**Hand-over note: farm-machinery rental firm, after the visit**

They want a multirotor drone that sprays crops, for small, wet or sloping fields where a tractor can't go. Customers hire it by the day, and few are careful with it. With the partner depots it comes to 3,000 a year. They expect a mid-priced machine: cost matters, but so do days lost to repair.

What they need:

- 10 litres of spray per flight, emptied in 6 minutes or less.
- At least 8 minutes in the air from full, with a fifth of the charge left.
- 25 kg at take-off with liquid and batteries. That is their customers' licence limit.
- It must fly on packs they already own, two per flight: six-cell, 22.2 V, 16 Ah, 2 kg, 60 x 180 x 90 mm, held by 25 mm straps. The leads take anti-spark plugs with 7 mm contacts.
- It must take the 15 mm flat-fan spray tips they stock.
- One person must stow it without tools in a pick-up bay 1,050 x 950 mm and 600 mm high.
- It should survive a 3 g landing at full load.
- If one motor stops, it should come down level and not tumble.
- The customer changes a broken blade in the field with one key.
- The depot takes the tank and pump off for washing out without cutting a wire.
- The filling opening must be at least 75 mm, because people pour from cans.
- It gets hosed down every evening. The housing for the central electronics must meet IP65. Everything sees pesticide, liquid fertiliser, sun and up to 40 °C.

How we make it, and who supplies what, is open.

---

**1. What a hire day asks of the machine**

The mass budget is 11.7 kg dry, 10 kg of liquid and 4 kg of packs: 25.7 kg, or 252 N. Hover takes 252 / 6 = 42 N from each of six rotors. For climbs and gusts each one gives up to 93 N, 2.2 times the weight in all. A level 3 g landing puts 252 x 3 / 4 = 189 N on each of four legs.

**2. Six rotors**

Four rotors of the same total disc area need 747 mm propellers, and one stopped motor then tips the machine over. Eight need only 528 mm, but add two arms, hinges, motors and controllers to buy and repair. I take six propellers of 610 mm. The shafts stand 702 mm from the centre and from their neighbours, so the blade circles clear by 92 mm.

**3. Liquid under the middle, packs on top of it**

A tank 300 mm ahead of the centre would leave 98 N x 0.3 m = 29 N m for the rotors to trim, changing as it empties. So the tank hangs between the legs, under the body. The packs ride in a bay in its top, on a slotted tray 144 mm wide, and come out at the rear. A nose carries the filler in front of the body, where a can reaches it.

**4. Nozzles that stow with the arms**

The four nozzles hang in pairs under the two side rotors, 1,388 mm apart. A separate boom that wide would need hinges of its own to enter a 1,050 mm bay.

**5. Folding sideways, locked by a screwed sleeve**

- The nozzle tips hang 277 mm below the arm's axis, and the hinge stands 335 mm out. An arm that folds up swings them out to 612 mm, so the machine is 1,224 mm wide. An arm that folds down drives them into the ground: they swing at a radius of 453 mm, and the hinge is only 435 mm up. The arms therefore fold level, one after another, by 115 degrees about upright M5 bolts. Each is held by a clip on the next arm's hinge.
- Peak thrust bends the hinge with 93 N x 0.367 m = 34 N m. A side latch would work, but 0.2 mm of wear over 42 mm high lugs becomes 1.7 mm at the rotor.
- Instead, the hinge's outer half lies in a half-round threaded tongue of the inner half and carries the rest of the thread. A ribbed sleeve with a 42 x 4 trapezoidal thread screws over both. Its inner cone draws them together, and turning it further takes up wear. The overlap is 30 mm, so each force of the couple is at least 34 / 0.03 = 1.1 kN. The price is eight turns per arm.

**6. Arms and body**

- The outer tube is 6061-T6, 30 x 1 mm. At its pin hole the thrust gives 93 x 306 / 555 = 51 MPa, before the hole's own stress peak.
- The inner tube is an eight-sided 6063-T6 extrusion, 36 mm across, with a 1.5 mm wall. It cannot turn in its socket. At the outermost root screw it sees 93 x 580 / 1,500 = 36 MPa. Ribs that thicken the wall to 5 mm give the screws thread and replace the metal that the holes remove.
- The body is one PA6-GF30 moulding, because bolted plates would leave many joints to seal. Its sockets have floor and roof by turns, so the two mould halves core them without slides. Bonded covers close the windows.
- A rubber ring under a screwed collar seals each tube. A vent patch lets the barometers feel outside pressure.

**7. Motor and propeller**

- Hover draws about 77 A in all, or 570 W per motor. At 80% efficiency and 3,700 rpm that is 1.2 N m. The 62 x 15 mm outer-rotor motor gives 1.5 N m rated and 3 N m peak, so it drives directly.
- Thrust passes from the bell to the shaft's head, then through a snap ring into the lower of two 6900 bearings. Their static rating is above 1 kN, against 93 N.
- The bell's twelve vanes draw air through the windings. I estimate a 45 K rise, so 85 °C on a 40 °C day.
- The blades pivot on steel bushes and lie back along the arm for stowing. At 5,500 rpm a 0.04 kg blade pulls with 0.04 x 576² x 0.13 = 1.7 kN. In an eye 6 mm thick that may give 70 to 88 MPa, while wet PA6-GF30 breaks near 110 MPa and tires far below that. The eye is therefore 10 mm thick and sees 6 / 10 as much, 42 to 53 MPa.

**8. Landing gear**

Legs and skids are 18 x 1.5 mm tube, cross-bolted in moulded fittings, so a bent one is changed alone. The legs lean 20 degrees, so 189 N has a sideways part of 65 N. At the upper bolt hole that gives 65 x 378 / 224 = 110 MPa, well under the 240 MPa at which 6061-T6 yields. Foam sleeves take the first contact.

**9. Power, leads and hoses**

- Two packs in series give 44.4 V. Motors limited to 45 A draw 270 A together. The pack plugs bear 300 A for 10 s, and each arm's plug 60 A.
- A heavy-copper board in the body's well feeds the six arms. The packs are in series, so one main fuse on it opens both. It is a slow one of 200 A, which bears 270 A, 1.35 times its rating, for 10 s. Each arm has its own of 60 A, which carries its 45 A and opens first; without it a short in one arm would stop all six rotors.
- Three leads run inside each arm. Three loose coils in the inner tube store 74 mm for the fold.
- Liquid runs through a strainer, flowmeter and diaphragm pump to a tee, then in 6 mm lines along the side arms. The tee's outlets lie level, so the left line crosses ahead of the pump, 73 mm up. From an outlet that points down it would loop to 7 mm above the ground, where stubble can tear it and spill pesticide. Drip valves shut the nozzles when the pump stops.

**Making, at 3,000 a year**

- Moulded PA6-GF30: body, hinges, sleeves, arm clips, blades, leg fittings. They need draft. The threads of sleeves, collars and gland bushes are turned; the hinges' are moulded.
- Die-cast A380: motor base, clamp cap, stator carrier, bell, hub. Bearing seats are turned.
- Blown HDPE: the tank, with separately moulded necks and insert bosses welded on.
- Moulded ASA: canopy. Moulded PP: tank caps, with turned threads. Die-cut foam and rubber: flat seals.
- Sawn and drilled: tubes, tank clamps, pump brackets.
- Laser-cut 5052: battery tray, keeper, controller plate.
- Turned stainless 303: shafts and blade bushes.
- Bought: windings, magnet rings, controllers, bearings, pump, flowmeter, nozzles, avionics, plugs, fuses, fasteners.

**Assembly**

1. Fit the body's inserts, covers and gland bushes, then the landing gear and power board.
2. Screw in the inner arms. Add outer arms, sleeves and clips.
3. Build the rotor units on the bench, pull the leads through and clamp the units on. A key screw through the tube sets each rotor upright.
4. Build the tank with its pump and lift it between the legs.
5. Add nozzle drops, hoses, avionics and canopy. Fit the propellers last.

**Service**

- A blade comes off with two M5 bolts and a 4 mm key. Threadlocker would have to be renewed, which a hirer may skip, so the bolts carry a locking patch instead, and each spare blade comes with two new ones.
- The tank leaves with its pump after eight screws, two sealed couplings and two push-fit hoses. The cable ties that hold the couplings to the legs are renewed.

**Check against the brief**

| Target | Verdict |
|---|---|
| 10 litres per flight | Missed within 25 kg: the tank holds about 11 to the brim, by estimate, but the mass limit allows less |
| Emptied in 6 min | Met: four tips at 0.5 L/min take 5 min |
| 8 min in the air | To be tested: 16 Ah x 0.8 / 77 A = 10 min |
| 25 kg at take-off | Missed: 25.7 kg by budget. The pieces may add up to 12.2 kg dry, so plan on 8.8 litres. For 10 litres it must shed 12.2 + 4 + 10 - 25 = 1.2 kg, and what thicker legs and skids add; or will the buyer take a tank that holds only 8.8, less what they add? |
| Owned packs | Size, straps and plugs met: side by side the packs take 120 x 180 mm of the tray's free 144 x 185, and 90 of about 120 mm in height; the strap slots are 30 mm long and the plugs' contacts 7 mm. To be tested: whether they can give 270 A, 17 times their capacity |
| 15 mm tips | Met: the nozzle caps' seats are 15.2 mm across |
| Stowed 1,050 x 950 x 600, no tools | Met: about 925 x 840 x 528 |
| 3 g landing | Missed: the tubes hold in a level landing, but a load on a skid's tip puts (216 + 55) / 110 = 2.5 times as much on the nearer leg. A leg yields, at 240 MPa, under 189 x 240 / 110 = 412 N, so 412 / 2.5 = 165 N on the tip can bend it, and the whole 3 g load is 756 N. The moulded fittings are unproven too. For the tip, legs and skids need a thicker wall; how thick, and at what weight, is still to be worked out |
| One motor stopped | To be tested: with the opposite motor idle too, four can lift 372 N, but tilt toward the stopped motor and heading can't be steered apart, so the flight controller must be set to give up heading and stay level |
| Blade with one key | Met: both bolts take the same 4 mm key, and their locking patch needs no threadlocker |
| Tank off, no wire cut | Met: the pump's three leads and the flowmeter's one part at the two couplings |
| Opening of 75 mm | Met: 83.5 mm |
| IP65 housing | To be tested |
| Chemicals, sun, 40 °C | To be tested |
| Mid price | Not costed: parts and tooling at 3,000 a year are still to be priced, and the days each repair takes to be worked out |

Hazards that stay open:

- The blade's eye still sees up to 53 MPa at peak thrust, and so thick a moulding can hide voids, so it needs a spin test. Its fatigue life when wet is still to be worked out.
- The hinges' moulded threads and the arm tubes' holes are loaded afresh by every climb and gust. Their fatigue needs a sum and a bending test.
- The motors are open to spray and rely on varnish. If that or the bearings fail a trial with fertiliser and daily hosing, they need potted windings and better bearing seals.
- The pack plugs are the isolator. The leads from them to the board lie ahead of the main fuse and rely on their insulation. They need a fuse beside each pack plug. A test must show that the fuses can break a full short of the packs.

Open points; the model that follows has none of these changes yet:

- Release waits for thicker legs and skids, for the weight, the pack fuses and the costing, and for the sums and tests named above.

design.py (build123d, millimetres) builds the pieces and their assembly, and ends with product, the parts list, where each made piece names the folder of its shop programs. Its other words: bodies: what moves as one, the first standing still; joins: how the copies of a body hold; joints: a tree, each at 0 in the pose drawn; stops: copies that meet at the end of a range; cables: drawn only; order: each copy with the way it comes from, and how far; show: about six seconds of the product at work; carries: the load of its use; yearly: how many are made in a year; spec: the ratings, loads, sizes and flows of such a product; drives: what moves each axis; tools: tool points with their payload; balances: it walks, flies, swims or balances. Part 1 of 4:

FILE: design.py
"""+y is forward."""

from collections import namedtuple
from functools import cache
from math import acos, atan2, cos, degrees, hypot, radians, sin, tan

from build123d import *


# ---- Layout
ARMS = 6
ROTOR_R = 702
ARM_Z = 435
DRAFT, FINE_DRAFT, CAST_DRAFT = 1, 0.6, 2  # mouldings, their ribs and bores, die castings
CLEAR = {3: 3.4, 4: 4.5, 5: 5.5}  # clearance holes
PITCH = {3: 0.5, 4: 0.7, 5: 0.8}
INSERT_L = {3: 6, 4: 8}  # heat-set inserts
ROTOR_POSE = (88, -15, 15, 90, -35, 35)  # each propeller's angle from +x
SPRAY_ARMS = (0, 3)

# ---- Body; heights from the arm axes
FACE_R = (145, 165, 165, 145, 165, 165)
FACE_HALF = 40
BODY_TOP, BODY_CHINE, BODY_BOTTOM, BODY_BEVEL = 24, -24, -35, 12
BODY_WALL, RIB = 2.5, 1.6
WELL_R = 73.5  # the power board's well
SOCKET_HALF, SOCKET_END, SOCKET_WAY, SOCKET_SPINE = 21.6, 76, 28, 9
SOCKET_BANDS = (SOCKET_END, 100, 130, 143)  # no slide runs slantwise, so a socket has floor and roof by turns
RING_RIBS, SPOKE_RIB = (98, 121, 143), 25
ROOT_SCREWS = ((84, -1), (92, -1), (108, 1), (122, 1))  # they draw the tube down on the first band's floor and up to the second's roof
SOCKET_PLAY, LAND_PLAY, SOCKET_RAMP = 0.3, 0.05, 0.8
COVER_TOP, COVER_WALL, COVER_LIP, COVER_SLOTS, GLUE_GAP = -22, 2, 1.2, 5, 0.1  # bonded covers close the sockets' windows
BEVEL_RIBS, BEVEL_RIB_PITCH = 6, 10
WASHER_SEAL_D, WASHER_SEAL_T, CAMERA_SEAL_T, CAMERA_SEAL_GAP = 7, 1, 1.5, 1
CANOPY_POST_R, CANOPY_POST_TOP = 151, 31
BOARD_POSTS = [(x, y) for x in (46, -46) for y in (26.5, -26.5)]
PACK_GROMMETS, PACK_HOLE = ((54, -6), (-54, -6)), 30  # each lead's plug passes its hole, and its grommet is slit
PUMP_GROMMET, PUMP_HOLE, PUMP_LEADS, PUMP_WIRE = (12, -87), 12, ((1.5, 1), (-1.5, 1), (0, -1.5)), 2
METER_GROMMET, SENSOR_HOLE, SENSOR_WIRE = (-12, -87), 10, 3
LAMP_Z, CAMERA_Z, CAMERA_HALF, CAMERA_LAMP_X, CAMERA_SCREW_X, LEAD_X, LEAD_HOLE = 15, 0, 47, 34, 17, 8, 5
CAMERA_HOLE, CAMERA_HALF_H = 9, 17
AERIAL_LEAD_ALONG, AERIAL_LEAD_Z = 32, 15  # on the wall ahead of the left arm
BUNG_T, BUNG_SQUEEZE = 4, 0.6  # foam that closes the tubes
BREATHER_AT, BREATHER_HOLE, BREATHER_D, BREATHER_T = (0, 60), 12, 19, 0.3  # in the well's floor: it gives the barometers the outside air's pressure

# ---- Canopy; heights from its rim
SEAL_T, SEAL_GAP, SEAL_W = 1.5, 1, 5
CANOPY_WALL, CANOPY_CORNER, SKIRT_H = 2, 10, 11
CANOPY_HOLE, CANOPY_WELL_D = 4, 8.2  # each M3 screw and its sealing washer float 0.5 every way, as canopy and body shrink unlike
SHOULDER_H, SHOULDER_IN = 18, 46
DOME = ((6, 114, 146), (19, 102, 134), (30, 90, 120), (38, 76, 103), (43, 57, 80), (45, 30, 45))  # height, half width, half length
CANOPY_H, SPINE_ACROSS_R, SPINE_ALONG_R = 53, 210, 330
SPINE_PLAN = ((36, -155), (92, -35), (92, 35), (36, 155))
SPINE_LEAN = 30

# ---- Arms; the hinge's sizes run from its bolt
INNER_AF, INNER_WALL = 36, 1.5
INNER_RIB, RIB_W = 5, 6  # the wall where screws go in
TUBE_D, TUBE_WALL = 30, 1
COLLAR_D, COLLAR_L, COLLAR_FLUTES = 51, 12.5, 30
SPIGOT_D, SPIGOT_L, GLAND_THREAD, GLAND_PITCH, GLAND_L = 42, 6, 45, 1.5, 7.5
GLAND_RING_D, GLAND_RING_AF, GLAND_RING_T, GLAND_SQUEEZE, COLLAR_GAP, COLLAR_BORE = 43, 35.4, 3, 0.5, 0.5, 40
HINGE_R, PIN_Y, PIN_HOLE = 335, 28, 5.2
PARKED, FOLD = 115, 116.4  # in the next arm's clip; against that arm's tongue
HINGE_AF, HINGE_BACK, BUTT, TUBE_STOP = 43, -52, 1, -2
HINGE_SCREWS, LAND_AF = (-44, -25), INNER_AF + 0.1
HINGE_PLUG_X, HINGE_PLUG_D, HINGE_PLUG_HEAD = sum(HINGE_SCREWS) / 2, 8, 11
LEAD_IN = 0.6  # at the mouth of every socket
LUG_GAP, LUG_TOP, CLIP_LUG_TOP, EAR_R = 16, 21, 19.5, 6
FAN_DEPTH, PIN_CORE = 3, 0.6  # a cored hole is so much under its drill
FAN = (((-7, 30), (-7, 33.5), (-13.5, 33.5)), ((-7, 27), (-17, 32), (-17, 26)), ((-6, 24), (-17, 23), (-13, 17)), ((-3.5, 22), (-10, 15), (-3, 15)))
THREAD_D, THREAD_PITCH, THREAD_DEPTH, THREAD_FLANK, THREAD_PLAY, SLEEVE_TURNS = 42, 4, 1.4, 15, 0.2, 8
HINGE_GROOVE_W, SLEEVE_GROOVE_W, RELIEF_Z = 1.9, 1.6, 33
TONGUE_LEAD, FLANK_RELIEF = 0.16, 0.4  # the sleeve bears on the tongue's flanks only, so its cone pulls against them
CORE_D, TONGUE_END, SHOULDER_X, CONE_L, HINGE_END = 35, 39, 48, 2, 67
TUBE_START, TUBE_BORE, DOWEL_X, DOWEL_D, WAY_D = 8, 30.2, 61, 3, 27
WIRE_Y, WIRE_Z, SIGNAL_Z, ARM_WIRE, SIGNAL_WIRE = 6, -5, 1, 4, 2  # the leads in an arm
COIL_START, COIL_R, COIL_PITCH, COIL_TURNS = 148, 9, 52, 3  # their slack, 74 for a fold that takes 60
SLEEVE_X, SLEEVE_L, SLEEVE_D, SLEEVE_GRIP_L, SLEEVE_RIBS = 9, 48, 48, 32, 24
CLIP_AT, CLIP_REACH, CLIP_T, CLIP_SWING, CLIP_HOLE = (-10, -27.5), 61.5, 9, 140, 4.2
CLIP_BARREL_R, CLIP_NOSE_R, CLIP_JAW, CLIP_MOUTH, CLIP_WAIST = 5, 8, 3.5, 13.75, 9
HOSE_CLIP_R, HOSE_CLIP_W, HOSE_EYE_D, HOSE_EYE_Z, HOSE_CLIP_WALL = 475, 8, 9, -22.5, 2.5
HOSE_PINCH_Y, HOSE_PINCH_HALF, HOSE_SLIT = -21.5, 4.5, 1.5
HOSE_TIE_R, TIE_W, TIE_T = 230, 4, 1  # holds the spray line up under the inner tube

# ---- Rotor unit; from the motor's axis at the height of the arm's
BASE_D, BASE_TOP, BASE_BOTTOM, BASE_WALL, FIN_BOTTOM = 74, 6, -14, 2, -17
FIN_PITCH, FIN_T, FIN_FIELD_R = 5, 1.8, 33
SPLIT = 0.5  # half the clamp's gap
SADDLE_END, TUBE_END, SADDLE_WALL = -82, -40, 3
CLAMP_SCREWS = [(x, y) for x in (-64, -75) for y in (20.5, -20.5)]
CLAMP_LUG_TOP, CLAMP_LUG_BOTTOM = 6.5, -7
KEY_X, KEY_HOLE, KEY_TOP, KEY_BOTTOM = -56, 3.1, 19.5, -21.5  # a screw through cap and tube sets the rotor upright
CAP_FINS = (-56, -50, -44)
POD_LEADS, POD_LEAD_Z, POD_SEAL_T = ((ARM_WIRE, 7), (ARM_WIRE, -7), (SIGNAL_WIRE, 0)), -6, 4
O_RING_T, O_RING_ROOT, O_RING_GROOVE_W, O_RING_Z = 1.5, 67, 2, 3.3
CARRIER_SCREWS = [(x, y) for x in (21, -21) for y in (21, -21)]
DROP_X, DROP_SCREW_Y, NAV_LAMP_X, NAV_LEAD_X = -8, 26, -38, -30
DROP_BOSS_H = 8  # over the floor: the nozzle drop's holes end blind in these, so the base is shut without their screws
CARRIER_D, CARRIER_Z, CARRIER_WEB, CARRIER_RIM_R, CARRIER_TOP = 69, 1, 2.5, 25, 29
BEARING_D, BEARING_BORE, BEARING_W, BEARING_RACES, BEARING_LIP_D = 22, 10, 6, (13.8, 13.9), 19  # 6900
STATOR_D, STATOR_BORE, STATOR_Z, STATOR_H, SLOTS, POLES = 62, 28, 12, 15, 24, 28
PHASE_R, PHASE_ANGLES, PHASE_HOLE_D, PHASE_PIN_D, PHASE_PIN_Z = 20.5, (150, 180, 210), 6, 3.5, (-10, 9)
PHASE_CUP_Z = 4.8  # the sleeved cups press on the grommets, so no bare pin stands in the carrier's wet hollow
PRELOAD_H = 1  # the room of the bearings' wave spring
SEAT_PLAY, SLIDE_PLAY = 0.03, 0.01  # the lower outer ring is set in retaining compound; the upper one slides, greased, on the wave spring
BELL_D, BELL_SKIRT_Z, BELL_RIM_Z, BELL_TOP, RING_BORE = 70, 8, 32, 37, 67
BELL_BOSS_Z, BELL_NOSE_D, BELL_SPIGOT_Z, BELL_WEB = 31, 13.5, 29, 2.2
VANES, VANE_T, VANE_FOOT_W = 12, 1.6, 6
SHAFT_END, SHAFT_HEAD_D, SHAFT_HEAD_H, CLIP_GROOVE_D, CLIP_GROOVE_W = -2, 13, 2, 8, 1.1  # groove for DIN 6799
SHAFT_D, SHAFT_PRESS_D = 10, 10.04  # ground: k5 in the bearings, pressed in the bell
HUB_SCREW_R, HUB_SCREW_ANGLES = 18, (75, 105, 255, 285)
PIVOT_R, ROOT_R, ROOT_T = 20, 14, 10
BUSH_D, BUSH_FIT, BUSH_FLANGE_D, BUSH_FLANGE_T, BUSH_PILOT = 10, 0.04, 13, 1.5, 0.9
WASHER_D, WASHER_T, ROOT_PLAY, WAVE_D, WAVE_POCKET = 24, 0.5, 0.3, 16, 0.8  # the root lies between solid cheeks, and a wave washer in a pocket sets the friction
SEAT_H, EAR_H, HUB_CAP_T, POST_HALF, POST_W, BLADE_FOLD = 6, 2.5, 3.5, 5.7, 16, 92
PROP_D = 610  # 24 x 8 inch
AIRFOILS = (  # from the pivot: station, leading edge, chord, pitch angle, thickness
    (7, 13, 26, 0, 5), (20, 13.5, 28, 3, 5.4), (38, 14.5, 35, 15, 5.4), (60, 17, 49, 20, 4.4), (88, 19, 57, 18, 3.7), (130, 18, 52, 13, 3),
    (190, 14, 41, 9, 2.3), (240, 10, 30, 7, 1.8), (270, 7, 22, 6.5, 1.6), (PROP_D / 2 - PIVOT_R, 2, 12, 6, 1.3))
CONING = 1.7  # the blade rises along the line of thrust and spin together, which takes the bending off its root
EDGE_LAND = 0.9

# ---- Landing gear; lengths along the leg, from the skid's axis
SKID_X, SKID_HALF, FOAM_D, FOAM_WALL, FOAM_L = 234, 216, 36, 9.5, 138
LEG_D, LEG_WALL, LEG_Y, LEG_LEAN, LEG_BORE = 18, 1.5, 55, 20, 18.1
LEG_FOOT, LEG_HEAD, FITTING_D, FITTING_WAY_D, PAD_HALF = 14, 8, 24, 15, 12.5
SOCKET_L, SOCKET_BOLT, FLANGE_T = 40, 28, 4
LEG_SCREWS = [(x, y) for x in (14, -14) for y in (17, -17)]
TEE_HALF, TEE_H, TEE_BOLT = 22, 46, 33
TANK_CLAMP_AT, TANK_CLAMP_L, TANK_PAD, TANK_SCREW_Y, PINCH_X, PINCH_Z = 215, 26, 12, 19.5, 15, 7
PINCH_HEAD, PINCH_TAIL, PINCH_END, SLIT = 4.5, 6, 19, 3
PLUG_AT, PACK_PLUG_SIZE, PACK_PLUG_L = 338, (26, 14), 28
COUPLING_AT, COUPLING_D, COUPLING_L = 314, 12, 36

# ---- Tank; heights from its bottom
TANK_Z, TANK_H, TANK_CHINE, TANK_WALL, TANK_ROUND = 122, 154, 57, 2.5, 8
TANK_REAR, TANK_FRONT, KEEL_HALF, KEEL_REAR, KEEL_FRONT = -152, 150, 77, -92, 112
CORNER_X, CORNER_Y, TANK_DRAFT = 94, 96, 3
BAY_HALF, BAY_Z, BAY_FRONT, BAY_LEAN = 80, 133, 108, 20
GROOVE_HALF, GROOVE_H, GROOVE_END, TANK_EASE, NOTCH_HALF = 21, 20.5, 10, 9, 16
NOSE_Y, NOSE_ROUND, NOSE_CHIN = 218, 60, 122
BLOW_PIN_Z = 133  # a boss closes its hole
NECK_D, NECK_H, NECK_WALL, NECK_FLANGE = 90, 20, 3, 1.5
NECK_PITCH, RIDGE, RIDGE_TIP, CAP_GROOVE_W, CAP_RELIEF = 4, 1.7, 1.3, 1.6, 6  # trapezoidal, on both necks
OUTLET_Y, OUTLET_D, OUTLET_L = 72, 42, 18
NUT_X, NUT_D, REAR_NUT_Z, SLOPE_NUT_Z = 33, 7, (73, 112), (14, 42)
NUT_L, NUT_THREAD = 11, 9.5
NUT_TIP_D = NUT_D - 2 * NUT_L * tan(radians(DRAFT))
BOSS_D, BOSS_FLANGE_D, BOSS_RISE, BOSS_FLOOR = 11, 15, 1.5, 2  # the blowing tool has no retracting pins, so inserts that lie across its draw sit in welded bosses
PANEL_HALF, PANEL_Z, RELIEF_H, STRAP_WAY = 54, (63, 122), 3, (48, 74)
CAP_D, CAP_WALL, CAP_H, CAP_FLUTES, KNOB_D, KNOB_H, TETHER_T = 102, 2.5, 20, 12, 22, 8, 1.5
GASKET_BORE, GASKET_T, GASKET_SQUEEZE = 80, 2, 0.4
VENT_D = 3.6
TRAY_HALF, TRAY_REAR, TRAY_FRONT, TRAY_T, STUD_Y, KEEPER_Y, KEEPER_X = 72, -112, 100, 2, -132, 93, 28
TRAY_SLOTS, TRAY_SLOT_PITCH, TRAY_SLOT_ANGLE, STRAP_X, STRAP_Y = 9, 17, 35, (56, 64), (-72, -6, 60)
KEEPER_GAP, KEEPER_LIP, KEEPER_LIP_ANGLE, SPACER_D, STUD_D = 2.5, 10, 20, 8, 10

# ---- Spray gear
PUMP_Z, PUMP_REAR, PUMP_D, PUMP_L, PUMP_PORT_Y, PUMP_PORT_Z = 101, -118, 46, 106, -33, -11
BRACKET_Y, BRACKET_L, BRACKET_T, BRACKET_NUTS, BRACKET_SCREWS, BRACKET_SCREW_Z = -62, 52, 2, 19, 10, 9
PORT_X, BARB_L, BARB_SHOULDER, HOSE_D, HOSE_BORE, LINE_D = 24, 16, 4, 10, 7, 6
HOSE_BEND_R, HOSE_DROOP, HOSE_TAIL, UNION_L = 50, 18, 22, 20
METER_AT, METER_SCREW_X, METER_PORT_Z = (-48, 98), 21, -14
MOUNT_T, MOUNT_L, MOUNT_BOLT, STEM_TOP = 4.5, 28, 19, 6
YOKE_Z, YOKE_SOCKET_H, YOKE_BOLT, YOKE_HALF, YOKE_DROOP, YOKE_T, YOKE_EYE = -170, 36, 27, 80, 36, 3, 10.2
NOZZLE_L, NOZZLE_CAP_Z, NOZZLE_CAP_H, DRIP_Z, NOZZLE_TEE_X = 54, 42, 20, -25, -22
UNION_THREAD, NOZZLE_THREAD, TIP_D, TIP_GASKET_T = 10, 18, 15, 1.5

# ---- Avionics
MAST_R, MAST_D, MAST_FOOT, MAST_TOP, AERIAL_D, AERIAL_H = 167, 10, 22, 82, 50, 11
FOOT_W, FOOT_WALL, FOOT_TOP, FOOT_SCREW_Y, FOOT_GAP, FOOT_LUG = 15, 3.5, 40, 25.5, 1, 5.5
BOARD_Z, BOARD_T, BOARD_R, STANDOFF_L = -7, 2, 52, 25
XT60_R, XT60_L, XT60_POLE, XT30_Y, XT30_POLE, PLUG_IN = 36, 16, 3.6, 46, 2.5, 7
FUSE_Y, FUSE_BOLT_X, FUSE_TAB, ARM_FUSE_R = 13, 15, 1.5, 35  # the main fuse lies beside the positive pad, the arms' fuses between their sockets
PLATE_W, PLATE_L, PLATE_T, PAD_T, BOX_X = 116, 66, 2, 2, 41
PACK_PAD_X, PACK_PAD_Y, PACK_PAD_HOLE, PACK_WIRE, PACK_LANES = 17, (2, -14), 5.2, 6.5, (4.5, -4.5)
PACK_SAG, PACK_BEND_R = 3, 20  # the packs' leads pass so far under the board, clear of the XT60s' solder tails
HUB_Y = -118

# ---- Worked out
FLOOR_Z = BODY_BOTTOM + BODY_WALL
BODY_END = FACE_R[1] * sin(radians(60)) + FACE_HALF * cos(radians(60))
SKID_Z = FOAM_D / 2
LEG_SPAN = (ARM_Z + BODY_BOTTOM - SKID_Z) / cos(radians(LEG_LEAN))
LEG_TOP_X = SKID_X - LEG_SPAN * sin(radians(LEG_LEAN))
LEG_L = LEG_SPAN - LEG_FOOT - LEG_HEAD
INNER_L = HINGE_R + TUBE_STOP - SOCKET_END
TUBE_L = ROTOR_R + TUBE_END - HINGE_R - TUBE_START
HOSE_TIE_Z = -(INNER_AF + LINE_D) / 2
STEM_L = FIN_BOTTOM - STEM_TOP - YOKE_Z - STEM_TOP
HUB_CAP_Z = BELL_TOP + SEAT_H + ROOT_PLAY + ROOT_T + 2 * WASHER_T
BUSH_L = HUB_CAP_Z + BUSH_PILOT - BELL_TOP
BLADE_Z = HUB_CAP_Z - WASHER_T - ROOT_T / 2
WAVE_H = WAVE_POCKET + ROOT_PLAY
TIP_Z = -0.8 * TIP_GASKET_T - NOZZLE_L
PLATE_Z = BOARD_Z + BOARD_T + STANDOFF_L
X, Y, Z = Vector(1, 0, 0), Vector(0, 1, 0), Vector(0, 0, 1)
CUT, COMMON = Mode.SUBTRACT, Mode.INTERSECT
FROM_BASE = (Align.CENTER, Align.CENTER, Align.MIN)


# ---------------------------------------------------------------- features
def slope(angle):
    return tan(radians(angle))


def polar(r, angle, centre=(0, 0)):
    return centre[0] + r * cos(radians(angle)), centre[1] + r * sin(radians(angle))


def turn(point, angle):
    return polar(hypot(*point), degrees(atan2(point[1], point[0])) + angle)


def level(z, x=0, y=0):
    return Plane((x, y, z))


def station(x):
    return Plane.YZ.offset(x)


def facing(point, way):
    return Plane(Vector(point), z_dir=Vector(way))


def mirrored(half):
    """A closed outline from its right half."""
    return [*half, *((-x, y) for x, y in reversed(half) if x)]


def inset(points, by):
    """A convex anticlockwise outline with every side moved inward."""
    moved = []
    for a, b, c in zip([points[-1], *points], points, [*points[1:], points[0]]):
        u, v = ((Vector(q) - Vector(p)).normalized() for p, q in ((a, b), (b, c)))
        corner = Vector(b) + Z.cross(u + v) * (by / (1 + u.dot(v)))
        moved.append((corner.X, corner.Y))
    return moved


def outline(points, plane=Plane.XY, corner=0):
    with BuildSketch(plane) as sketch:
        Polygon(*points, align=None)
        if corner:
            fillet(sketch.vertices(), corner)
    return sketch.sketch


def octagon(across):
    return [polar(across / 2 / cos(radians(22.5)), 22.5 + 45 * k) for k in range(8)]


def rectangle(x0, x1, y0, y1):
    return [(x0, y0), (x1, y0), (x1, y1), (x0, y1)]


def pad(sketch, amount, plane=Plane.XY, taper=0, mode=Mode.ADD):
    """Extrudes a flat sketch, or a list of corners, from a plane; it narrows by taper."""
    flat = outline(sketch) if isinstance(sketch, (list, tuple)) else sketch
    way = plane.z_dir * (1 if amount > 0 else -1)
    faces = [f if f.normal_at().dot(way) > 0 else -f for f in (plane * f for f in flat.faces())]
    return extrude(faces, abs(amount), dir=way, taper=taper, mode=mode)


def spun(profile, plane=Plane.XY, mode=Mode.ADD, arc=360):
    """Revolves (radius, height) corners about the plane's normal."""
    section = outline(profile, Plane(plane.origin, x_dir=plane.x_dir, z_dir=-plane.y_dir))
    return revolve(section, Axis(plane.origin, plane.z_dir), arc, mode=mode)


def post(d, height, plane=Plane.XY, taper=0, mode=Mode.ADD):
    """A round boss or hole of diameter d at the plane."""
    return spun([(0, 0), (d / 2, 0), (d / 2 - abs(height) * slope(taper), height), (0, height)], plane, mode)


def drafted(points, z0, z1, taper, plane=Plane.XY, mode=Mode.ADD, corner=0):
    """A convex prism that narrows from z0 to z1."""
    ends = [outline(points, plane.offset(z0), corner), outline(inset(points, abs(z1 - z0) * slope(taper)), plane.offset(z1), corner)]
    return loft(ends, ruled=True, mode=mode)


def helix_turns(root, crest, wide, narrow, pitch, z, turns, plane=Plane.XY, mode=Mode.ADD, crown=0):
    """Right-hand turns of a trapezoid from radius root to radius crest, about the plane's normal; the first starts at height z on its x axis."""
    with BuildPart() as first:
        with BuildLine() as path:
            Helix(pitch, pitch, root)
        tip = [(crest + crown, narrow / 2), (crest, 0), (crest + crown, -narrow / 2)] if crown else [(crest, narrow / 2), (crest, -narrow / 2)]
        sweep(outline([(root, -wide / 2), (root, wide / 2), *tip], Plane.XZ), path.line, is_frenet=True)
    for n in range(turns):
        add(plane.location * Pos(0, 0, z + n * pitch) * first.part, mode=mode)


Drilled = namedtuple("Drilled", "at along d depth tap sink", defaults=(0, 0))


def socket_hole(at, along, d, depth):
    """Countersunk, to lead a tube in."""
    return Drilled(at, along, d, depth, sink=round(d + 2 * LEAD_IN, 1))


def tapped(at, along, size, depth):
    return Drilled(at, along, round(size - PITCH[size], 1), depth + 3 * PITCH[size], (size, depth))


def pattern(feature, rows, mode=Mode.ADD):
    """One feature for each row of its sizes, added or cut together."""
    with BuildPart():
        solids = [feature(*row, mode=Mode.PRIVATE) for row in rows]
    if solids:
        add(solids, mode=mode)


def drilled_hole(at, along, d, depth, tap, sink, mode):
    """With its 118 degree point; a thread is plain, at its major diameter."""
    r = d / 2
    mouth = [(tap[0] / 2, 0), (tap[0] / 2, tap[1]), (r, tap[1])] if tap else [(sink / 2, 0), (r, sink / 2 - r)] if sink else [(r, 0)]
    return spun([(0, 0), *mouth, (r, depth), (0, depth + r / slope(59))], facing(at, along), mode)


def drill(holes):
    pattern(drilled_hole, holes, CUT)


# ---------------------------------------------------------------- body and canopy
BODY_PLAN = [turn((FACE_R[k], y), 60 * k) for k in range(ARMS) for y in (-FACE_HALF, FACE_HALF)]
CANOPY_POSTS = [polar(CANOPY_POST_R, 60 * k) for k in range(ARMS) if k not in SPRAY_ARMS]
LEG_BOSSES = [(sx * LEG_TOP_X + x, sy * LEG_Y + y) for sx in (1, -1) for sy in (1, -1) for x, y in LEG_SCREWS]


def side_wall(n, along, z):
    """On the body's wall, so far along from its corner n, facing in."""
    a, b = Vector(BODY_PLAN[n]), Vector(BODY_PLAN[n - 1])
    way = (b - a).normalized()
    inward = way.cross(Z)
    return Plane(a + way * along + inward * (BODY_TOP - z) * slope(DRAFT) + Z * z, x_dir=way, z_dir=inward + Z * slope(DRAFT))


AERIAL_LEAD = side_wall(6, AERIAL_LEAD_ALONG, AERIAL_LEAD_Z)
BODY_HOLES = [
    *(Drilled((*polar(FACE_R[k], 60 * k), 0), (*polar(-1, 60 * k), 0), SPIGOT_D, SPIGOT_L + 0.5) for k in range(ARMS)),
    *(Drilled((*polar(r, 60 * k), side * SOCKET_HALF), -side * Z, CLEAR[3], 5) for k in range(ARMS) for r, side in ROOT_SCREWS),
    *(Drilled((x, y, BODY_BOTTOM), Z, d, 3) for d, places in ((PACK_HOLE, PACK_GROMMETS), (PUMP_HOLE, [PUMP_GROMMET]), (SENSOR_HOLE, [METER_GROMMET])) for x, y in places),
    Drilled((*BREATHER_AT, BODY_BOTTOM), Z, BREATHER_HOLE, 3),
    Drilled((LEAD_X / 2, -BODY_END, LAMP_Z), Y, LEAD_HOLE, 4),
    Drilled((LEAD_X, BODY_END, CAMERA_Z), -Y, CAMERA_HOLE, 4),
    *(Drilled((x, BODY_END, CAMERA_Z), -Y, CLEAR[3], 4) for x in (CAMERA_SCREW_X, -CAMERA_SCREW_X)),
    Drilled(AERIAL_LEAD.origin, AERIAL_LEAD.z_dir, SENSOR_HOLE, 3)]


def arm_plane(k):
    return Plane.XY.rotated((0, 0, 60 * k))


def tub(wall):
    """The body's twelve-sided hull, or the room inside it."""
    side = inset(BODY_PLAN, wall + (BODY_TOP - BODY_CHINE) * slope(DRAFT))
    levels = [(inset(BODY_PLAN, wall), BODY_TOP), (side, BODY_CHINE + wall / 2), (inset(side, BODY_BEVEL - wall / 2), BODY_BOTTOM + wall)]
    with BuildPart() as hull:
        loft([outline(points, level(z)) for points, z in levels], ruled=True)
    return hull.part


def sector_cells(k):
    """The deep cells between arm k and the next, as seen from above."""
    edge = lambda r: r * slope(30) - SOCKET_HALF / cos(radians(30))
    rings = [WELL_R + BODY_WALL - RIB / 2, *RING_RIBS[:3 if k % 3 == 1 else 2], 180]
    for r0, r1 in zip(rings, rings[1:]):
        r0, r1 = r0 + RIB / 2, r1 - RIB / 2
        spans = [(RIB / 2, None)] if r0 < RING_RIBS[1] else [(RIB / 2, SPOKE_RIB - RIB / 2), (SPOKE_RIB + RIB / 2, None)]
        for v0, v1 in spans:
            cell = [(r0, v0), (r1, v0), (r1, v1 or edge(r1)), (r0, v1 or edge(r0))]
            yield [turn(p, 60 * k + 30) for p in cell]
            yield [turn((r, -v), 60 * k + 30) for r, v in reversed(cell)]


def socket_band(r0, r1, way):
    """The tube's room from r0 to r1 along x, opened upward (1) or downward (-1). Only the lands bear, and each has a ramp."""
    half, rise = INNER_AF / 2 + SOCKET_PLAY, 50
    flat, land = half * slope(22.5), half if r0 == SOCKET_BANDS[2] else INNER_AF / 2 + LAND_PLAY
    section = mirrored([(flat + half - land, -way * land), (half, -way * flat), (half + rise * slope(FINE_DRAFT), way * (rise - flat))])
    with BuildPart() as band:
        pad(section, r1 - r0 + 4, station(r0 - 2))
        if r1 in SOCKET_BANDS:
            pad([(r1 - 4, -way * land), (r1 + 1, -way * land), (r1 + 1, -way * (land + SOCKET_RAMP))], 2 * flat, Plane.XZ.offset(-flat))
        drafted(rectangle(r0, r1, -TUBE_D, TUBE_D), -way * (half + 1), way * rise, -FINE_DRAFT, mode=COMMON)
    return band.part


def bevel_start(face):
    """Where the underside ends, below a side that lies so far from the middle."""
    return face - (BODY_TOP - BODY_CHINE) * slope(DRAFT) - BODY_BEVEL


def inside_face(face):
    return face - BODY_WALL - (BODY_TOP - BODY_CHINE) * slope(DRAFT)


@cache
def socket_room(face):
    """What is cored out of a socket along x: the tube's room, the cable way and the ribbed fields."""
    wall = inside_face(face)
    stations = [*(r for r in SOCKET_BANDS if r < wall), wall]
    bands = [(r0, r1, -1 if n % 2 else 1) for n, (r0, r1) in enumerate(zip(stations, stations[1:]))]
    lanes = (-SOCKET_HALF + 1, -SOCKET_SPINE, SOCKET_SPINE, SOCKET_HALF - 1)
    fields = []
    for r0, r1, way in bands:
        ribs = (r0 + 1.5, *([(r0 + r1) / 2] if r1 - r0 > 25 else []), r1 - 1.5)
        for a, b in zip(ribs, ribs[1:]):
            fields += [(inset(rectangle(a, b, y0, y1), RIB / 2), BODY_BOTTOM - 1 if way > 0 else BODY_TOP + 1, -12 * way, FINE_DRAFT) for y0, y1 in zip(lanes, lanes[1:])]
    with BuildPart() as room:
        pattern(drafted, fields)
        pad(octagon(2 * SOCKET_HALF), face, Plane.YZ, mode=CUT)
        add([socket_band(*band) for band in bands])
        drafted(rectangle(WELL_R - 2, SOCKET_END + 1, -SOCKET_WAY / 2, SOCKET_WAY / 2), -SOCKET_WAY / 2, BODY_TOP + 1, -DRAFT)
    return room.part


@cache
def make_body(drilled=True):
    well = [polar(WELL_R / cos(radians(15)), 15 + 30 * k) for k in range(12)]
    with BuildPart() as cells:
        pattern(drafted, [(cell, BODY_TOP, FLOOR_Z - 1, FINE_DRAFT) for cell in (well, *(c for k in range(ARMS) for c in sector_cells(k)))])
        add(tub(BODY_WALL), mode=COMMON)
        bosses = [(9, BODY_BOTTOM + 11.5, LEG_BOSSES), (7.5, BOARD_Z, BOARD_POSTS)]
        pattern(post, [(d, FLOOR_Z - 1 - top, level(top, x, y), -DRAFT) for d, top, places in bosses for x, y in places], CUT)
    seats = [*((4, facing((x, y, BODY_BOTTOM), -Z)) for x, y in LEG_BOSSES), *((3, level(BOARD_Z, x, y)) for x, y in BOARD_POSTS),
             *((3, level(CANOPY_POST_TOP, x, y)) for x, y in CANOPY_POSTS)]
    with BuildPart() as body:
        add(tub(0))
        y, rise = bevel_start(BODY_END), BODY_CHINE - BODY_BOTTOM
        rib = [(y + 0.5, BODY_BOTTOM + 1), (y + 2, BODY_BOTTOM + 0.3), (y + BODY_BEVEL - 0.5, BODY_CHINE - 2), (y + BODY_BEVEL - 1, BODY_BOTTOM + rise)]
        pattern(pad, [([(side * u, z) for u, z in rib], 4, station((n - (BEVEL_RIBS - 1) / 2) * BEVEL_RIB_PITCH - 2)) for side in (1, -1) for n in range(BEVEL_RIBS)])
        add([cells.part, *(arm_plane(k) * socket_room(FACE_R[k]) for k in range(ARMS))], mode=CUT)
        pattern(post, [(8, SOCKET_HALF - 0.5 - CANOPY_POST_TOP, level(CANOPY_POST_TOP, x, y), -DRAFT) for x, y in CANOPY_POSTS])
        pattern(post, [*((size + 1, -INSERT_L[size] - 1.5, plane) for size, plane in seats),
                       *((4.2, BOARD_Z - BODY_BOTTOM - 9.5, level(BODY_BOTTOM, x, y), DRAFT) for x, y in BOARD_POSTS)], CUT)
        if drilled:
            drill(BODY_HOLES)
    return body.part


def canopy_form(wall):
    """Skirt and shoulders, dome and spine; with wall, the room under them."""
    below, plan = -1 if wall else 0, inset(BODY_PLAN, wall)
    scaled = [(x * (1 - SHOULDER_IN / FACE_R[0]), y * (1 - SHOULDER_IN / FACE_R[0])) for x, y in plan]
    with BuildPart() as spine:
        centre = (0, CANOPY_H - SPINE_ALONG_R)
        with BuildSketch(Plane.YZ) as arch:
            with Locations(centre):
                Circle(SPINE_ALONG_R - wall)
            Polygon(*rectangle(-180, 180, CANOPY_H - SPINE_ACROSS_R, CANOPY_H + 1), align=None, mode=COMMON)
        axis = Axis((0, 0, CANOPY_H - SPINE_ACROSS_R), Y)
        revolve(arch.sketch.rotate(axis, -45), axis, 90)
        drafted(inset(mirrored(SPINE_PLAN), wall * 1.15), 4, CANOPY_H + 1, SPINE_LEAN, mode=COMMON, corner=20)
    with BuildPart() as form:
        rings = [(plan, below), (inset(plan, 1), SKIRT_H - wall), (scaled, SHOULDER_H - wall)]
        loft([outline(points, level(z), CANOPY_CORNER - wall) for points, z in rings], ruled=True)
        for z, a, b in DOME:
            with BuildSketch(level(z - wall)):
                Ellipse(a - wall / 2, b - wall / 2)
        loft()
        add(spine.part)
    return form.part


CANOPY_SEAT = CANOPY_POST_TOP - BODY_TOP - SEAL_GAP


@cache
def make_canopy():
    with BuildPart() as canopy:
        add(canopy_form(0))
        add(canopy_form(CANOPY_WALL), mode=CUT)
        for x, y in CANOPY_POSTS:
            post(11, SKIRT_H - CANOPY_SEAT + 1, level(CANOPY_SEAT, x, y), -2)
            post(CANOPY_WELL_D, 12, level(CANOPY_SEAT + CANOPY_WALL, x, y), -2, CUT)
            post(CANOPY_HOLE, 3, level(CANOPY_SEAT, x, y), mode=CUT)
    return canopy.part


def make_canopy_seal():
    with BuildPart() as seal:
        pad(outline(BODY_PLAN, corner=CANOPY_CORNER), SEAL_T)
        pad(outline(inset(BODY_PLAN, SEAL_W), corner=CANOPY_CORNER - SEAL_W), SEAL_T, mode=CUT)
    return seal.part


WINDOWS = (SOCKET_BANDS[1:3], (SOCKET_BANDS[3], inside_face(FACE_R[1])))
BEVEL_Y = bevel_start(FACE_R[1])
UNDERSIDE = [(WINDOWS[0][0] - 10, BODY_BOTTOM), (BEVEL_Y, BODY_BOTTOM), (BEVEL_Y + BODY_BEVEL, BODY_CHINE)]


def window_plan(n):
    """A socket's window at the level of the underside, less the glue's gap; y runs out along the arm."""
    (r0, r1), half = WINDOWS[n], INNER_AF / 2 + SOCKET_PLAY
    along, across = (half + 1 - BODY_BOTTOM) * slope(FINE_DRAFT), half + (-BODY_BOTTOM - half * slope(22.5)) * slope(FINE_DRAFT)
    return inset(rectangle(-across, across, r0 - along, r1 + along), GLUE_GAP)


def window_cover(n, columns, rows):
    """A ribbed plug, whose lip lies on the body's underside."""
    plan = window_plan(n)
    (x0, y0), _, (x1, y1), _ = inset(plan, COVER_WALL - RIB / 2)
    w, l = (x1 - x0) / columns, (y1 - y0) / rows
    lower = [(y, z - COVER_LIP) for y, z in UNDERSIDE]
    with BuildPart() as lip:
        pad([*lower, *reversed(UNDERSIDE)], 60, station(-30))
        pad(inset(plan, -1.5), 20, level(BODY_BOTTOM - 2), mode=COMMON)
    with BuildPart() as cover:
        drafted(plan, BODY_BOTTOM, COVER_TOP, FINE_DRAFT)
        pad([*UNDERSIDE, (UNDERSIDE[-1][0], BODY_BOTTOM - 5), (UNDERSIDE[0][0], BODY_BOTTOM - 5)], 60, station(-30), mode=CUT)
        add(lip.part)
        pattern(drafted, [(inset(rectangle(x0 + i * w, x0 + (i + 1) * w, y0 + j * l, y0 + (j + 1) * l), RIB / 2), BODY_BOTTOM - 2, COVER_TOP - COVER_WALL, FINE_DRAFT)
                          for i in range(columns) for j in range(rows)], CUT)
    return cover.part


def make_socket_bung():
    return window_cover(0, 3, 2)


def make_mouth_bung():
    return window_cover(1, COVER_SLOTS, 1)


def camera_seal_plan():
    with BuildSketch() as plan:
        RectangleRounded(2 * (CAMERA_SCREW_X + 9), 2 * (CAMERA_HALF_H - 5), 4)
        with Locations((CAMERA_SCREW_X, 0), (-CAMERA_SCREW_X, 0)):
            Circle(CLEAR[3] / 2, mode=CUT)
        with Locations((-LEAD_X, 0)):
            Circle(CAMERA_HOLE / 2, mode=CUT)
    return plan.sketch


def make_camera_seal():
    with BuildPart() as seal:
        pad(camera_seal_plan(), CAMERA_SEAL_T)
    return seal.part


# ---------------------------------------------------------------- arms
GLAND_STOCK, GLAND_TAIL = 0.3, 6  # for turning, and for the chuck
COLLAR_SEAT = GLAND_L + GLAND_RING_T - GLAND_SQUEEZE - COLLAR_GAP
COLLAR_MINOR, COLLAR_RELIEF_D, COLLAR_RELIEF_W = GLAND_THREAD - 1.6, GLAND_THREAD + 0.3, 3


def make_gland_bush(blank=False):
    """Along z, from the body's face. Its funnel leads the tube in."""
    r, spigot, tail = GLAND_THREAD / 2, SPIGOT_D / 2 - GLUE_GAP, SPIGOT_L + GLAND_TAIL * blank
    barrel = [(r + GLAND_STOCK, 0), (r + GLAND_STOCK - GLAND_L * slope(DRAFT), GLAND_L)] if blank else [(r, 0), (r, GLAND_L - 0.8), (r - 0.8, GLAND_L)]
    with BuildPart() as bush:
        spun([(0, -tail), (spigot - tail * slope(FINE_DRAFT), -tail), (spigot, 0), *barrel, (0, GLAND_L)])
        drafted(octagon(INNER_AF + 2 * SOCKET_PLAY), GLAND_L, -tail, FINE_DRAFT, mode=CUT)
        drafted(octagon(INNER_AF + 2 * SOCKET_PLAY + 2 * LEAD_IN), GLAND_L, GLAND_L - 2, 30, mode=CUT)
    return bush.part


def make_gland_ring():
    with BuildPart() as ring:
        post(GLAND_RING_D, GLAND_RING_T)
        pad(octagon(GLAND_RING_AF), GLAND_RING_T, mode=CUT)
    return ring.part


def make_root_collar(blank=False):
    """The gland nut, M45 x 1.5, along z from its mouth: its lip squeezes the rubber ring round the tube."""
    r, lip, minor = COLLAR_D / 2, COLLAR_BORE / 2, COLLAR_MINOR / 2
    cored = [(minor - GLAND_STOCK, COLLAR_SEAT), (minor - GLAND_STOCK + COLLAR_SEAT * slope(FINE_DRAFT), 0)]
    relief = COLLAR_SEAT - COLLAR_RELIEF_W
    turned = [(COLLAR_RELIEF_D / 2, COLLAR_SEAT), (COLLAR_RELIEF_D / 2, relief), (GLAND_THREAD / 2, relief), (GLAND_THREAD / 2, 0)]
    with BuildPart() as collar:
        spun([(r, 0), (r - 0.3, COLLAR_L - 2), (r - 2, COLLAR_L), (lip - 0.05, COLLAR_L), (lip, COLLAR_SEAT), *(cored if blank else turned)])
        with PolarLocations(r + 0.6, COLLAR_FLUTES):
            Cone(1.2, 1.6, COLLAR_L, align=FROM_BASE, mode=CUT)
    return collar.part


QUARTERS = (Z, Y, -Z, -Y)
INNER_HOLES = [
    *(tapped((r - SOCKET_END, 0, side * INNER_AF / 2), -side * Z, 3, INNER_RIB + 1) for r, side in ROOT_SCREWS),
    *(tapped(X * (HINGE_R + x - SOCKET_END) + way * INNER_AF / 2, -way, 3, INNER_RIB + 1) for x in HINGE_SCREWS for way in QUARTERS)]


def inner_bore():
    """Eight-sided, with a rib for the screws on every other side."""
    wall, rib = INNER_AF / 2 - INNER_WALL, INNER_AF / 2 - INNER_RIB
    half = [(rib, RIB_W / 2), (wall, RIB_W / 2 + 1), (wall, wall * slope(22.5))]
    return [turn(p, 90 * k) for k in range(4) for p in (*((x, -y) for x, y in reversed(half)), *half)]


def make_inner_tube():
    with BuildPart() as tube:
        pad(octagon(INNER_AF), INNER_L, Plane.YZ)
        pad(inner_bore(), INNER_L, Plane.YZ, mode=CUT)
        drill(INNER_HOLES)
    return tube.part


ARM_LEADS = [(ARM_WIRE, WIRE_Y, WIRE_Z), (ARM_WIRE, -WIRE_Y, WIRE_Z), (SIGNAL_WIRE, WIRE_Y, SIGNAL_Z)]


def make_tube_bung():  # slit to each hole when it is fitted
    """Shuts the tube toward the body and grips the three leads."""
    with BuildPart() as bung:
        pad(inset(inner_bore(), -BUNG_SQUEEZE), BUNG_T)
        pattern(post, [(d, BUNG_T, level(0, x, y)) for d, x, y in ARM_LEADS], CUT)
    return bung.part


def hinge_half(x):
    """Half the width over the inner hinge's flats at station x."""
    return HINGE_AF / 2 - (BUTT - x) * slope(FINE_DRAFT)


INNER_HINGE_HOLES = [
    Drilled((0, PIN_Y, LUG_TOP), -Z, PIN_HOLE, 2 * LUG_TOP + 1),
    Drilled((*CLIP_AT, CLIP_LUG_TOP), -Z, CLIP_HOLE, 2 * CLIP_LUG_TOP + 1),
    *(Drilled(X * x + way * HINGE_AF / 2, -way, CLEAR[3], 4.5) for x in HINGE_SCREWS for way in QUARTERS),
    *(Drilled(X * HINGE_PLUG_X + way * HINGE_AF / 2, -way, HINGE_PLUG_D, 4.5) for way in (Z, -Z))]


TONGUE_PLAN = [(BUTT, -40), (TONGUE_END + 1, -40), (TONGUE_END + 1, -0.1 - TONGUE_END * slope(FINE_DRAFT)), (BUTT, -0.1)]


def thread_width(r, crest, tip):
    return tip + 2 * abs(r - crest) * slope(THREAD_FLANK)


def cut_hinge_thread(turns, width, shift):
    """The sleeve's trapezoidal 42 x 4, which runs on over both halves of the hinge."""
    root, outside = THREAD_D / 2 - THREAD_DEPTH, THREAD_D / 2 + 0.5
    helix_turns(outside, root, thread_width(outside, root, width), width, THREAD_PITCH, SLEEVE_X - THREAD_PITCH / 2 + shift, turns, Plane.YZ, CUT)


def make_inner_hinge(drilled=True):
    """Socket for the inner tube, lugs for the bolt and the clip, and the threaded tongue."""
    fan_plan = [(-20, 9), (BUTT, 9), (BUTT, PIN_Y - 9), (8, PIN_Y - 4), (8, PIN_Y + 3), (BUTT, PIN_Y + 8), (-16, PIN_Y + 7.5), (-20, PIN_Y + 4)]
    clip_plan = [(BUTT, -9), (-17, -9), (-17, CLIP_AT[1] - 2), (-13, CLIP_AT[1] - 6), (BUTT, CLIP_AT[1] - 6.5)]
    with BuildPart() as hinge:
        bore, crest, root = CORE_D / 2 + 0.1, THREAD_D / 2, THREAD_D / 2 - THREAD_DEPTH - 0.1
        spun([(bore, BUTT), (root, BUTT), (root, SLEEVE_X), (crest, SLEEVE_X + 1), (crest, TONGUE_END - 1), (crest - 1, TONGUE_END),
              (bore + (TONGUE_END - BUTT) * slope(FINE_DRAFT), TONGUE_END)], Plane.YZ)
        cut_hinge_thread(9, HINGE_GROOVE_W, -TONGUE_LEAD)
        pad(TONGUE_PLAN, 60, level(-30), mode=COMMON)
        drafted(octagon(HINGE_AF), BUTT, HINGE_BACK, FINE_DRAFT, Plane.YZ, corner=6)
        for side in (1, -1):
            for plan, top in ((fan_plan, LUG_TOP), (clip_plan, CLIP_LUG_TOP)):
                lug = pad(plan, side * (top - LUG_GAP), level(side * LUG_GAP), mode=Mode.PRIVATE)
                back = top - 22 * slope(FINE_DRAFT) * (plan is clip_plan)
                cheek = [(-21, LUG_GAP + 22 * slope(FINE_DRAFT)), (BUTT, LUG_GAP), (7, LUG_GAP + 6 * slope(FINE_DRAFT)), (9, LUG_GAP + 2 * LEAD_IN), (9, top), (BUTT, top), (-21, back)]
                add(lug & pad([(x, side * z) for x, z in cheek], 80, Plane.XZ.offset(-40), mode=Mode.PRIVATE))
            for pocket in FAN:
                pad(pocket, -side * FAN_DEPTH, level(side * LUG_TOP), DRAFT, CUT)
        drafted(octagon(INNER_AF + 0.1), TUBE_STOP, HINGE_BACK, -FINE_DRAFT, Plane.YZ, CUT)
        land = rectangle(LAND_AF / 2 - 0.7, LAND_AF / 2 + 2, -RIB_W / 2, RIB_W / 2)  # the screws draw these onto the tube
        pattern(drafted, [([turn(p, 90 * k) for p in land], TUBE_STOP, HINGE_BACK, FINE_DRAFT, Plane.YZ) for k in range(4)])
        drafted(octagon(LAND_AF + 3 * LEAD_IN), HINGE_BACK, HINGE_BACK + 3, 30, Plane.YZ, CUT)
        post(WAY_D, TUBE_STOP - BUTT, station(BUTT), -3, CUT)
        if drilled:
            milled = rectangle(0, LAND_AF / 2, -RIB_W / 2 - 1, RIB_W / 2 + 1)
            pattern(pad, [([turn(p, 90 * k) for p in milled], HINGE_BACK - TUBE_STOP, station(TUBE_STOP)) for k in range(4)], CUT)
            drill(INNER_HINGE_HOLES)
    return hinge.part


OUTER_HINGE_HOLES = [
    socket_hole((HINGE_END, 0, 0), -X, TUBE_BORE, HINGE_END - TUBE_START), Drilled((0, PIN_Y, LUG_GAP), -Z, PIN_HOLE, 2 * LUG_GAP),
    Drilled((DOWEL_X, 0, CORE_D / 2), -Z, DOWEL_D, CORE_D + 1)]
EAR_HALF = LUG_GAP - 0.1


def cored_pivot(d, x, y):
    """Two tapered pins that meet in the middle; the drill then opens their hole."""
    for way in (1, -1):
        post(d - PIN_CORE, way * (LUG_GAP + 1), level(0, x, y), -FINE_DRAFT, CUT)

def make_outer_hinge(drilled=True):
    """Socket for the outer tube, the other half of the thread, and the ear for the bolt."""
    core, crest = CORE_D / 2, THREAD_D / 2
    with BuildPart() as hinge:
        from_below = Plane((0, 0, 0), x_dir=-Z, z_dir=X)
        spun([(0, BUTT), (core, BUTT), (core, SLEEVE_X - 1.3), (crest, SLEEVE_X + 1), (crest, SHOULDER_X), (core, SHOULDER_X + CONE_L),
              (core, HINGE_END - 1), (core - 0.7, HINGE_END), (0, HINGE_END)], from_below)
        cut_hinge_thread(11, HINGE_GROOVE_W + FLANK_RELIEF, FLANK_RELIEF / 2)
        tongue_room = [(core + 0.04, 0), (crest + 1, 0), (crest + 1, TONGUE_END + 3), (core + 0.04 + (TONGUE_END + 0.5) * slope(FINE_DRAFT), TONGUE_END + 0.5)]
        spun(tongue_room, Plane((0, 0, 0), x_dir=Z, z_dir=X), CUT, 180)
        with BuildSketch() as ear:
            with Locations((0, PIN_Y)):
                Circle(EAR_R)
            Polygon((BUTT, 5), (EAR_R + 1.2, 5), (EAR_R, PIN_Y), (0, PIN_Y), (0, PIN_Y - EAR_R), (BUTT, PIN_Y - EAR_R - 0.1), align=None)
        lean = slope(FINE_DRAFT)
        cheeks = [(5, EAR_HALF + 17 * lean), (PIN_Y + 10, EAR_HALF - 16 * lean), (PIN_Y + 10, -EAR_HALF + 16 * lean), (5, -EAR_HALF - 17 * lean)]
        add(pad(ear.sketch, 40, level(-20), mode=Mode.PRIVATE) & pad(cheeks, 40, station(-20), mode=Mode.PRIVATE))
        for angle in (-50, -17, 17, 50):  # flutes that keep the threaded wall thin
            y, z = polar(core + 0.6, angle)
            drafted(rectangle(SLEEVE_X + 4, TONGUE_END, z - 2, z + 2), -crest - 1, -y, 3, Plane.XZ, CUT)
        post(TUBE_D, TUBE_START - 1 - HINGE_END, station(HINGE_END), FINE_DRAFT, CUT)
        post(WAY_D, TUBE_START - BUTT, station(BUTT), -3, CUT)
        cored_pivot(PIN_HOLE, 0, PIN_Y)
        if drilled:
            drill(OUTER_HINGE_HOLES)
    return hinge.part


SLEEVE_THREAD_L = SHOULDER_X - SLEEVE_X
SLEEVE_BORE, SLEEVE_ROOT = THREAD_D / 2 - THREAD_DEPTH + THREAD_PLAY, THREAD_D / 2 + THREAD_PLAY
SLEEVE_NOSE = CORE_D / 2 + 0.75  # it passes over the ends of the tube's pin


def on_cone(r):
    return r, SLEEVE_THREAD_L + CONE_L * (THREAD_D / 2 - r) / (THREAD_D / 2 - CORE_D / 2)


SLEEVE_INSIDE = [(SLEEVE_ROOT + 0.3, 0), (SLEEVE_BORE, 1.7), on_cone(SLEEVE_BORE), on_cone(SLEEVE_NOSE)]
RELIEF_D, RELIEF_END = 2 * SLEEVE_ROOT + 0.2, on_cone(SLEEVE_BORE)[1]


def make_lock_sleeve(blank=False):
    """Along z from its mouth. The inner cone draws the hinge's halves together."""
    r = SLEEVE_D / 2
    cored = [(SLEEVE_BORE - 0.3, 0), (SLEEVE_BORE - 0.7, SLEEVE_THREAD_L), (SLEEVE_NOSE, on_cone(SLEEVE_NOSE)[1] - 0.4)]
    with BuildPart() as sleeve:
        spun([(r, 0), (r - 0.6, SLEEVE_THREAD_L), (r - 2.6, SLEEVE_THREAD_L + 3), (r - 2.8, SLEEVE_L - 1), (r - 3.6, SLEEVE_L), (SLEEVE_NOSE - 0.1, SLEEVE_L),
              *reversed(cored if blank else SLEEVE_INSIDE)])
        if not blank:
            inside = SLEEVE_BORE - 0.3
            post(RELIEF_D, RELIEF_END - RELIEF_Z, level(RELIEF_Z), mode=CUT)
            helix_turns(inside, SLEEVE_ROOT, thread_width(inside, SLEEVE_ROOT, SLEEVE_GROOVE_W), SLEEVE_GROOVE_W, THREAD_PITCH, -THREAD_PITCH, 10, mode=CUT)
        rib = drafted(rectangle(r - 1.5, r + 1.2, -1.7, 1.7), 0, SLEEVE_GRIP_L, DRAFT, mode=Mode.PRIVATE)
        with PolarLocations(0, SLEEVE_RIBS):
            add(rib)
    return sleeve.part


OUTER_TUBE_HOLES = [Drilled((x, 0, TUBE_D / 2), -Z, d, TUBE_D + 1) for x, d in ((DOWEL_X - TUBE_START, DOWEL_D), (TUBE_L + KEY_X - TUBE_END, KEY_HOLE))]


def make_outer_tube():
    with BuildPart() as tube:
        post(TUBE_D, TUBE_L, Plane.YZ)
        post(TUBE_D - 2 * TUBE_WALL, TUBE_L, Plane.YZ, mode=CUT)
        drill(OUTER_TUBE_HOLES)
    return tube.part


ARM_CLIP_HOLES = [Drilled((0, 0, LUG_GAP + 1), -Z, CLIP_HOLE, 2 * LUG_GAP + 2)]


def make_arm_clip(drilled=True):
    """From its pivot along x; the jaws snap over the neighbouring arm when that is folded."""
    r, half, centre = TUBE_D / 2, LUG_GAP, (CLIP_REACH, 0)
    nose_angle = 270 - CLIP_SWING - degrees(acos((-CLIP_AT[1] - hinge_half(-5)) / CLIP_NOSE_R))
    with BuildSketch() as side:
        web = [(0, half), (13, half), (CLIP_REACH - 24, CLIP_WAIST), (CLIP_REACH - 14, CLIP_WAIST)]
        Polygon(*((x, -z) for x, z in web), *reversed(web), align=None)
        with Locations(centre):
            Circle(r + CLIP_JAW)
        Polygon(*rectangle(CLIP_REACH, CLIP_REACH + 13, -r - 2.5, r + 2.5), align=None)
        with Locations(centre):
            Circle(r, mode=CUT)
        mouth = [(CLIP_REACH, CLIP_MOUTH), (CLIP_REACH + 8, CLIP_MOUTH), (CLIP_REACH + 14, CLIP_MOUTH + 2.5), (CLIP_REACH + 25, CLIP_MOUTH + 2.5)]
        Polygon(*[(x, -z) for x, z in mouth], *reversed(mouth), align=None, mode=CUT)
    with BuildSketch() as fields:
        for x0, x1, high in ((6, 16, 13), (18, 28, 9.5), (30, 48, 6.8)):
            for z0, z1 in ((1, high), (-high, -1)):
                Polygon(*rectangle(x0, x1, z0, z1), align=None)
        with Locations(centre):
            Circle(r + 2.8, mode=CUT)
    with BuildPart() as clip:
        for way in (1, -1):
            pad(side.sketch, way * CLIP_T / 2, Plane.XZ, DRAFT)
        post(2 * CLIP_BARREL_R, 2 * half, level(-half))
        pad([(-3, 3), (3.5, 3), polar(CLIP_NOSE_R, nose_angle)], 2 * half - 8, level(4 - half))
        for way in (1, -1):
            pad(fields.sketch, way * (1.2 - CLIP_T / 2), Plane.XZ.offset(way * CLIP_T / 2), 2, CUT)
        cored_pivot(CLIP_HOLE, 0, 0)
        if drilled:
            drill(ARM_CLIP_HOLES)
    return clip.part


HOSE_CLIP_HOLES = [Drilled((0, HOSE_PINCH_Y, HOSE_PINCH_HALF), -Z, CLEAR[3], 2 * HOSE_PINCH_HALF + 1)]


def make_hose_clip(drilled=True):
    """A slit ring that a screw draws tight on the outer tube; the hose runs through its eye."""
    half, eye = HOSE_CLIP_W / 2, Plane.YZ.shift_origin((0, 0, HOSE_EYE_Z))
    lug = rectangle(HOSE_PINCH_Y - 4, -TUBE_D / 2, -HOSE_PINCH_HALF, HOSE_PINCH_HALF)
    with BuildPart() as clip:
        for way in (half, -half):
            post(TUBE_D + 2 * HOSE_CLIP_WALL, way, Plane.YZ, FINE_DRAFT)
            post(HOSE_EYE_D + 3.2, way, eye, FINE_DRAFT)
            drafted(lug, 0, way, FINE_DRAFT, Plane.YZ)
        for way in (half, -half):
            post(TUBE_D, way, Plane.YZ, -FINE_DRAFT, CUT)
            post(HOSE_EYE_D, way, eye, -FINE_DRAFT, CUT)
            drafted(rectangle(HOSE_PINCH_Y - 5, 0, -HOSE_SLIT / 2, HOSE_SLIT / 2), 0, way, -FINE_DRAFT, Plane.YZ, CUT)
        if drilled:
            drill(HOSE_CLIP_HOLES)
    return clip.part


# ---------------------------------------------------------------- rotor units
BASE_HOLES = [
    *(tapped((x, y, -SPLIT), -Z, 3, 8) for x, y in CLAMP_SCREWS),
    *(Drilled((x, y, BASE_BOTTOM - 1), Z, CLEAR[3], 17) for x, y in CARRIER_SCREWS),
    *(tapped((DROP_X, y, FIN_BOTTOM), Z, 3, 9) for y in (DROP_SCREW_Y, -DROP_SCREW_Y)),
    *(Drilled((TUBE_END, y, POD_LEAD_Z), X, d + 3, 7) for d, y in POD_LEADS),
    tapped((KEY_X, 0, KEY_BOTTOM), Z, 3, -TUBE_D / 2 - KEY_BOTTOM + 1),
    Drilled((NAV_LEAD_X, 0, FIN_BOTTOM - 1), Z, 3, 7)]


def clamp_lugs(z0, z1):
    (x0, y), (x1, _) = CLAMP_SCREWS[0], CLAMP_SCREWS[-1]
    drafted(rectangle(x1 - 4.5, x0 + 4.5, -y - 4, y + 4), z0, z1, CAST_DRAFT, corner=3.5)
